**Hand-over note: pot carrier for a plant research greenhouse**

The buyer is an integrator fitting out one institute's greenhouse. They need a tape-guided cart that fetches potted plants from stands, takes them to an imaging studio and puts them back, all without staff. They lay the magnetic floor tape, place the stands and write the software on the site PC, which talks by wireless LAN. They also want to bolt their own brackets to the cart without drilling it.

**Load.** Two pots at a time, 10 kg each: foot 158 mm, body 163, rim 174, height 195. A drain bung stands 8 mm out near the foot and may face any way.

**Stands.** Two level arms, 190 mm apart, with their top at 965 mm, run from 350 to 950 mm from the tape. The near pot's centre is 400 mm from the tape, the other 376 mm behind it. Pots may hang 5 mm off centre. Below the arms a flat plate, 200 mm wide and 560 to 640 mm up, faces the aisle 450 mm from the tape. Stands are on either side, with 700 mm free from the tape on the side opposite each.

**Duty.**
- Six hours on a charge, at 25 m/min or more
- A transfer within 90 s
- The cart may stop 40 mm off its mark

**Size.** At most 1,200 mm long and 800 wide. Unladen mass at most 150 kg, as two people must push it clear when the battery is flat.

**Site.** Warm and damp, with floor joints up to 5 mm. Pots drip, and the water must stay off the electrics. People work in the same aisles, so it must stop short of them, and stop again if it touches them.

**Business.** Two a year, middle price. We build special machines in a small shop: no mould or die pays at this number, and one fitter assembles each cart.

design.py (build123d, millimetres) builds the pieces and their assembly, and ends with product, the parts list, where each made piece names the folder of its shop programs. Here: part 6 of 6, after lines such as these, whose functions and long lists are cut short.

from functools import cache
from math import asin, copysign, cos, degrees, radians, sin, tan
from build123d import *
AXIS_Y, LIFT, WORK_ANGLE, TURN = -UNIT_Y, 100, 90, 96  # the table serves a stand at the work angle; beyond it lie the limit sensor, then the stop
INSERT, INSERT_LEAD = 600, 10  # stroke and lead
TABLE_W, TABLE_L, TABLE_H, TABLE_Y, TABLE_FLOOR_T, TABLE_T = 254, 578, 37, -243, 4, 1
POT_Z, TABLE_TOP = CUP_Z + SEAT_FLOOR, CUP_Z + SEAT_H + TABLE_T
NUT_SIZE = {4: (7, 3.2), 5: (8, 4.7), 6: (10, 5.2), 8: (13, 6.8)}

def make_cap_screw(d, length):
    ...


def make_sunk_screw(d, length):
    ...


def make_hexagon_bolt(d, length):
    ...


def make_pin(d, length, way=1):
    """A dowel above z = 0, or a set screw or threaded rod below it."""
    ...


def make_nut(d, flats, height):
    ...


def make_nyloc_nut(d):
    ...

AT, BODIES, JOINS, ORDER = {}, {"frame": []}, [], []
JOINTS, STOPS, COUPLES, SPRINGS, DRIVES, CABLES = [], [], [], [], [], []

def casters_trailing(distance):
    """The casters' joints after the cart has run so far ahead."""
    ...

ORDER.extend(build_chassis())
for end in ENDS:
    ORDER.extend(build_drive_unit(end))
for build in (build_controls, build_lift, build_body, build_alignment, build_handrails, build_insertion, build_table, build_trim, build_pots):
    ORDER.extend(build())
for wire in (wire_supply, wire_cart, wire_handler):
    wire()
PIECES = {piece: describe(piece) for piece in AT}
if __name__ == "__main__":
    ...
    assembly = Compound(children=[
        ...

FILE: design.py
        *[place * make_cap_screw(5, 45) for place in AT["Cap screw M5x45"]],  # Cap screw M5x45
        *[place * make_cap_screw(5, 50) for place in AT["Cap screw M5x50"]],  # Cap screw M5x50
        *[place * make_cap_screw(6, 16) for place in AT["Cap screw M6x16"]],  # Cap screw M6x16
        *[place * make_cap_screw(6, 20) for place in AT["Cap screw M6x20"]],  # Cap screw M6x20
        *[place * make_cap_screw(6, 25) for place in AT["Cap screw M6x25"]],  # Cap screw M6x25
        *[place * make_cap_screw(6, 45) for place in AT["Cap screw M6x45"]],  # Cap screw M6x45
        *[place * make_cap_screw(8, 16) for place in AT["Cap screw M8x16"]],  # Cap screw M8x16
        *[place * make_cap_screw(8, 20) for place in AT["Cap screw M8x20"]],  # Cap screw M8x20
        *[place * make_pin(6, 20) for place in AT["Dowel 6x20"]],  # Dowel 6x20
        *[place * make_pin(12, 60) for place in AT["Dowel 12x60"]],  # Dowel 12x60
        *[place * make_hexagon_bolt(8, 20) for place in AT["Hexagon bolt M8x20"]],  # Hexagon bolt M8x20
        *[place * make_nut(8, 13, 4) for place in AT["Lock nut M8x1"]],  # Lock nut M8x1
        *[place * make_nut(6, *NUT_SIZE[6]) for place in AT["Nut M6"]],  # Nut M6
        *[place * make_nyloc_nut(4) for place in AT["Nyloc nut M4"]],  # Nyloc nut M4
        *[place * make_nyloc_nut(5) for place in AT["Nyloc nut M5"]],  # Nyloc nut M5
        *[place * make_nyloc_nut(6) for place in AT["Nyloc nut M6"]],  # Nyloc nut M6
        *[place * make_nyloc_nut(8) for place in AT["Nyloc nut M8"]],  # Nyloc nut M8
        *[place * make_pin(4, 8, -1) for place in AT["Set screw M4x8"]],  # Set screw M4x8
        *[place * make_sunk_screw(4, 16) for place in AT["Sunk screw M4x16"]],  # Sunk screw M4x16
        *[place * make_sunk_screw(4, 25) for place in AT["Sunk screw M4x25"]],  # Sunk screw M4x25
        *[place * make_sunk_screw(5, 45) for place in AT["Sunk screw M5x45"]],  # Sunk screw M5x45
        *[place * make_sunk_screw(5, 25) for place in AT["Sunk screw M5x25"]],  # Sunk screw M5x25
        *[place * make_sunk_screw(6, 25) for place in AT["Sunk screw M6x25"]],  # Sunk screw M6x25
    ])

    # Supply rails: 2 x 12 V 35 Ah feed the fuse box. 25 A: two contactors in series, 24 V drive rail; 3 A: key switch, 24 V logic rail (1.8 A); 3 A: release button; 10 A: charging socket.
    # The interface board makes 5 V 2 A and 3.3 V from the logic rail.
    # Wheel motors with Hall sensors and brakes, 4 x 5 A peak: two twin wheel drivers, one 5 mm cable each through the swivel shafts.
    # Four tape sensors (4 mm) and two steering encoders (3 mm): the same drivers; each unit follows the sensor that leads it.
    # The release button, while held, feeds the wheel brakes (4 x 0.3 A) past key and contactors, so that the cart can be pushed; with no battery, each motor's lever frees its brake.
    # Steppers with encoders, 4 x 3 A peak: four drivers under the hood, 6 mm cables. Each driver reads its own two limit sensors and its home sensor (3 mm), and stops at a limit by itself.
    # Lift and insertion brakes, 0.4 and 0.3 A, each on its screw: their drivers' brake outputs, from the drive rail; a brake is open only while its axis moves, and falls in at an alarm.
    # The lift brake's encoder, in the same 5 mm cable: the lift driver's second input; if screw and motor part by 0.2 mm of lift, as when the belt fails, the brake falls in.
    # Below the lift's home sensor, where the stage nears the handrails, its driver watches the torque, and lifts again if 140 N is taken off the screw.
    # Stop button and both bumper switches, two channels each: the safety controller, which holds both contactors' coils (0.2 A each) and checks their mirror contacts.
    # Once tripped it stays off until the reset button is pressed and let go. The obstacle sensors end there too: the leading one's slow zone takes the cart down to 0.1 m/s,
    # its stop zone halts it before the bumper touches. State, zones and direction pass between it and the vehicle controller.
    # Running ahead, the two distance sensors in the handler's nose also ask for 0.1 m/s, through the computer, at anything nearer than 1 m.
    # Marker sensor, start button, wheel drivers (CAN): the vehicle controller, which the computer commands.
    # Two pot sensors, tower, sounder: their sockets on the board; stepper drivers and two distance sensors: its RS-485 line, which the computer's RTS turns round.
    product = {
        "name": "Greenhouse pot carrier", "yearly": 2, "pieces": PIECES, "bodies": BODIES, "joins": JOINS, "joints": JOINTS, "stops": STOPS, "couples": COUPLES,
        "springs": SPRINGS, "drives": DRIVES,
        "cables": CABLES,
        "order": ORDER,
        "tools": [{"on": "Table floor-1", "at": [0, TABLE_Y, POT_Z], "payload_kg": 20}],
        "rolls": {"along": [0, -1, 0], "wheels": [[body, next(c for c in copies if c.startswith("Wheel tyre"))] for body, copies in BODIES.items() if "Wheel tyre" in " ".join(copies)]},
        "carries": [{"on": ["Pot seat-1", "Pot seat-2"], "newtons": 200}],
        "spec": {"grams": 120000, "volts": 24, "run_hours": 6},
        "show": [
            {"move": {"roll": 200, "front steering": 15, "rear steering": -15, **casters_trailing(200)}, "seconds": 0.7},
            {"move": {"roll": 400, "front steering": 0, "rear steering": 0, **casters_trailing(400)}, "seconds": 0.7},
            {"move": {"rotation": -WORK_ANGLE}, "seconds": 1.2}, {"move": {"alignment": 30, "lift": LIFT}, "seconds": 0.9}, {"move": {"insertion": INSERT}, "seconds": 1.2},
            {"move": {"lift": 0}, "seconds": 0.7}, {"move": {"insertion": 0, "alignment": 0}, "seconds": 1}]}
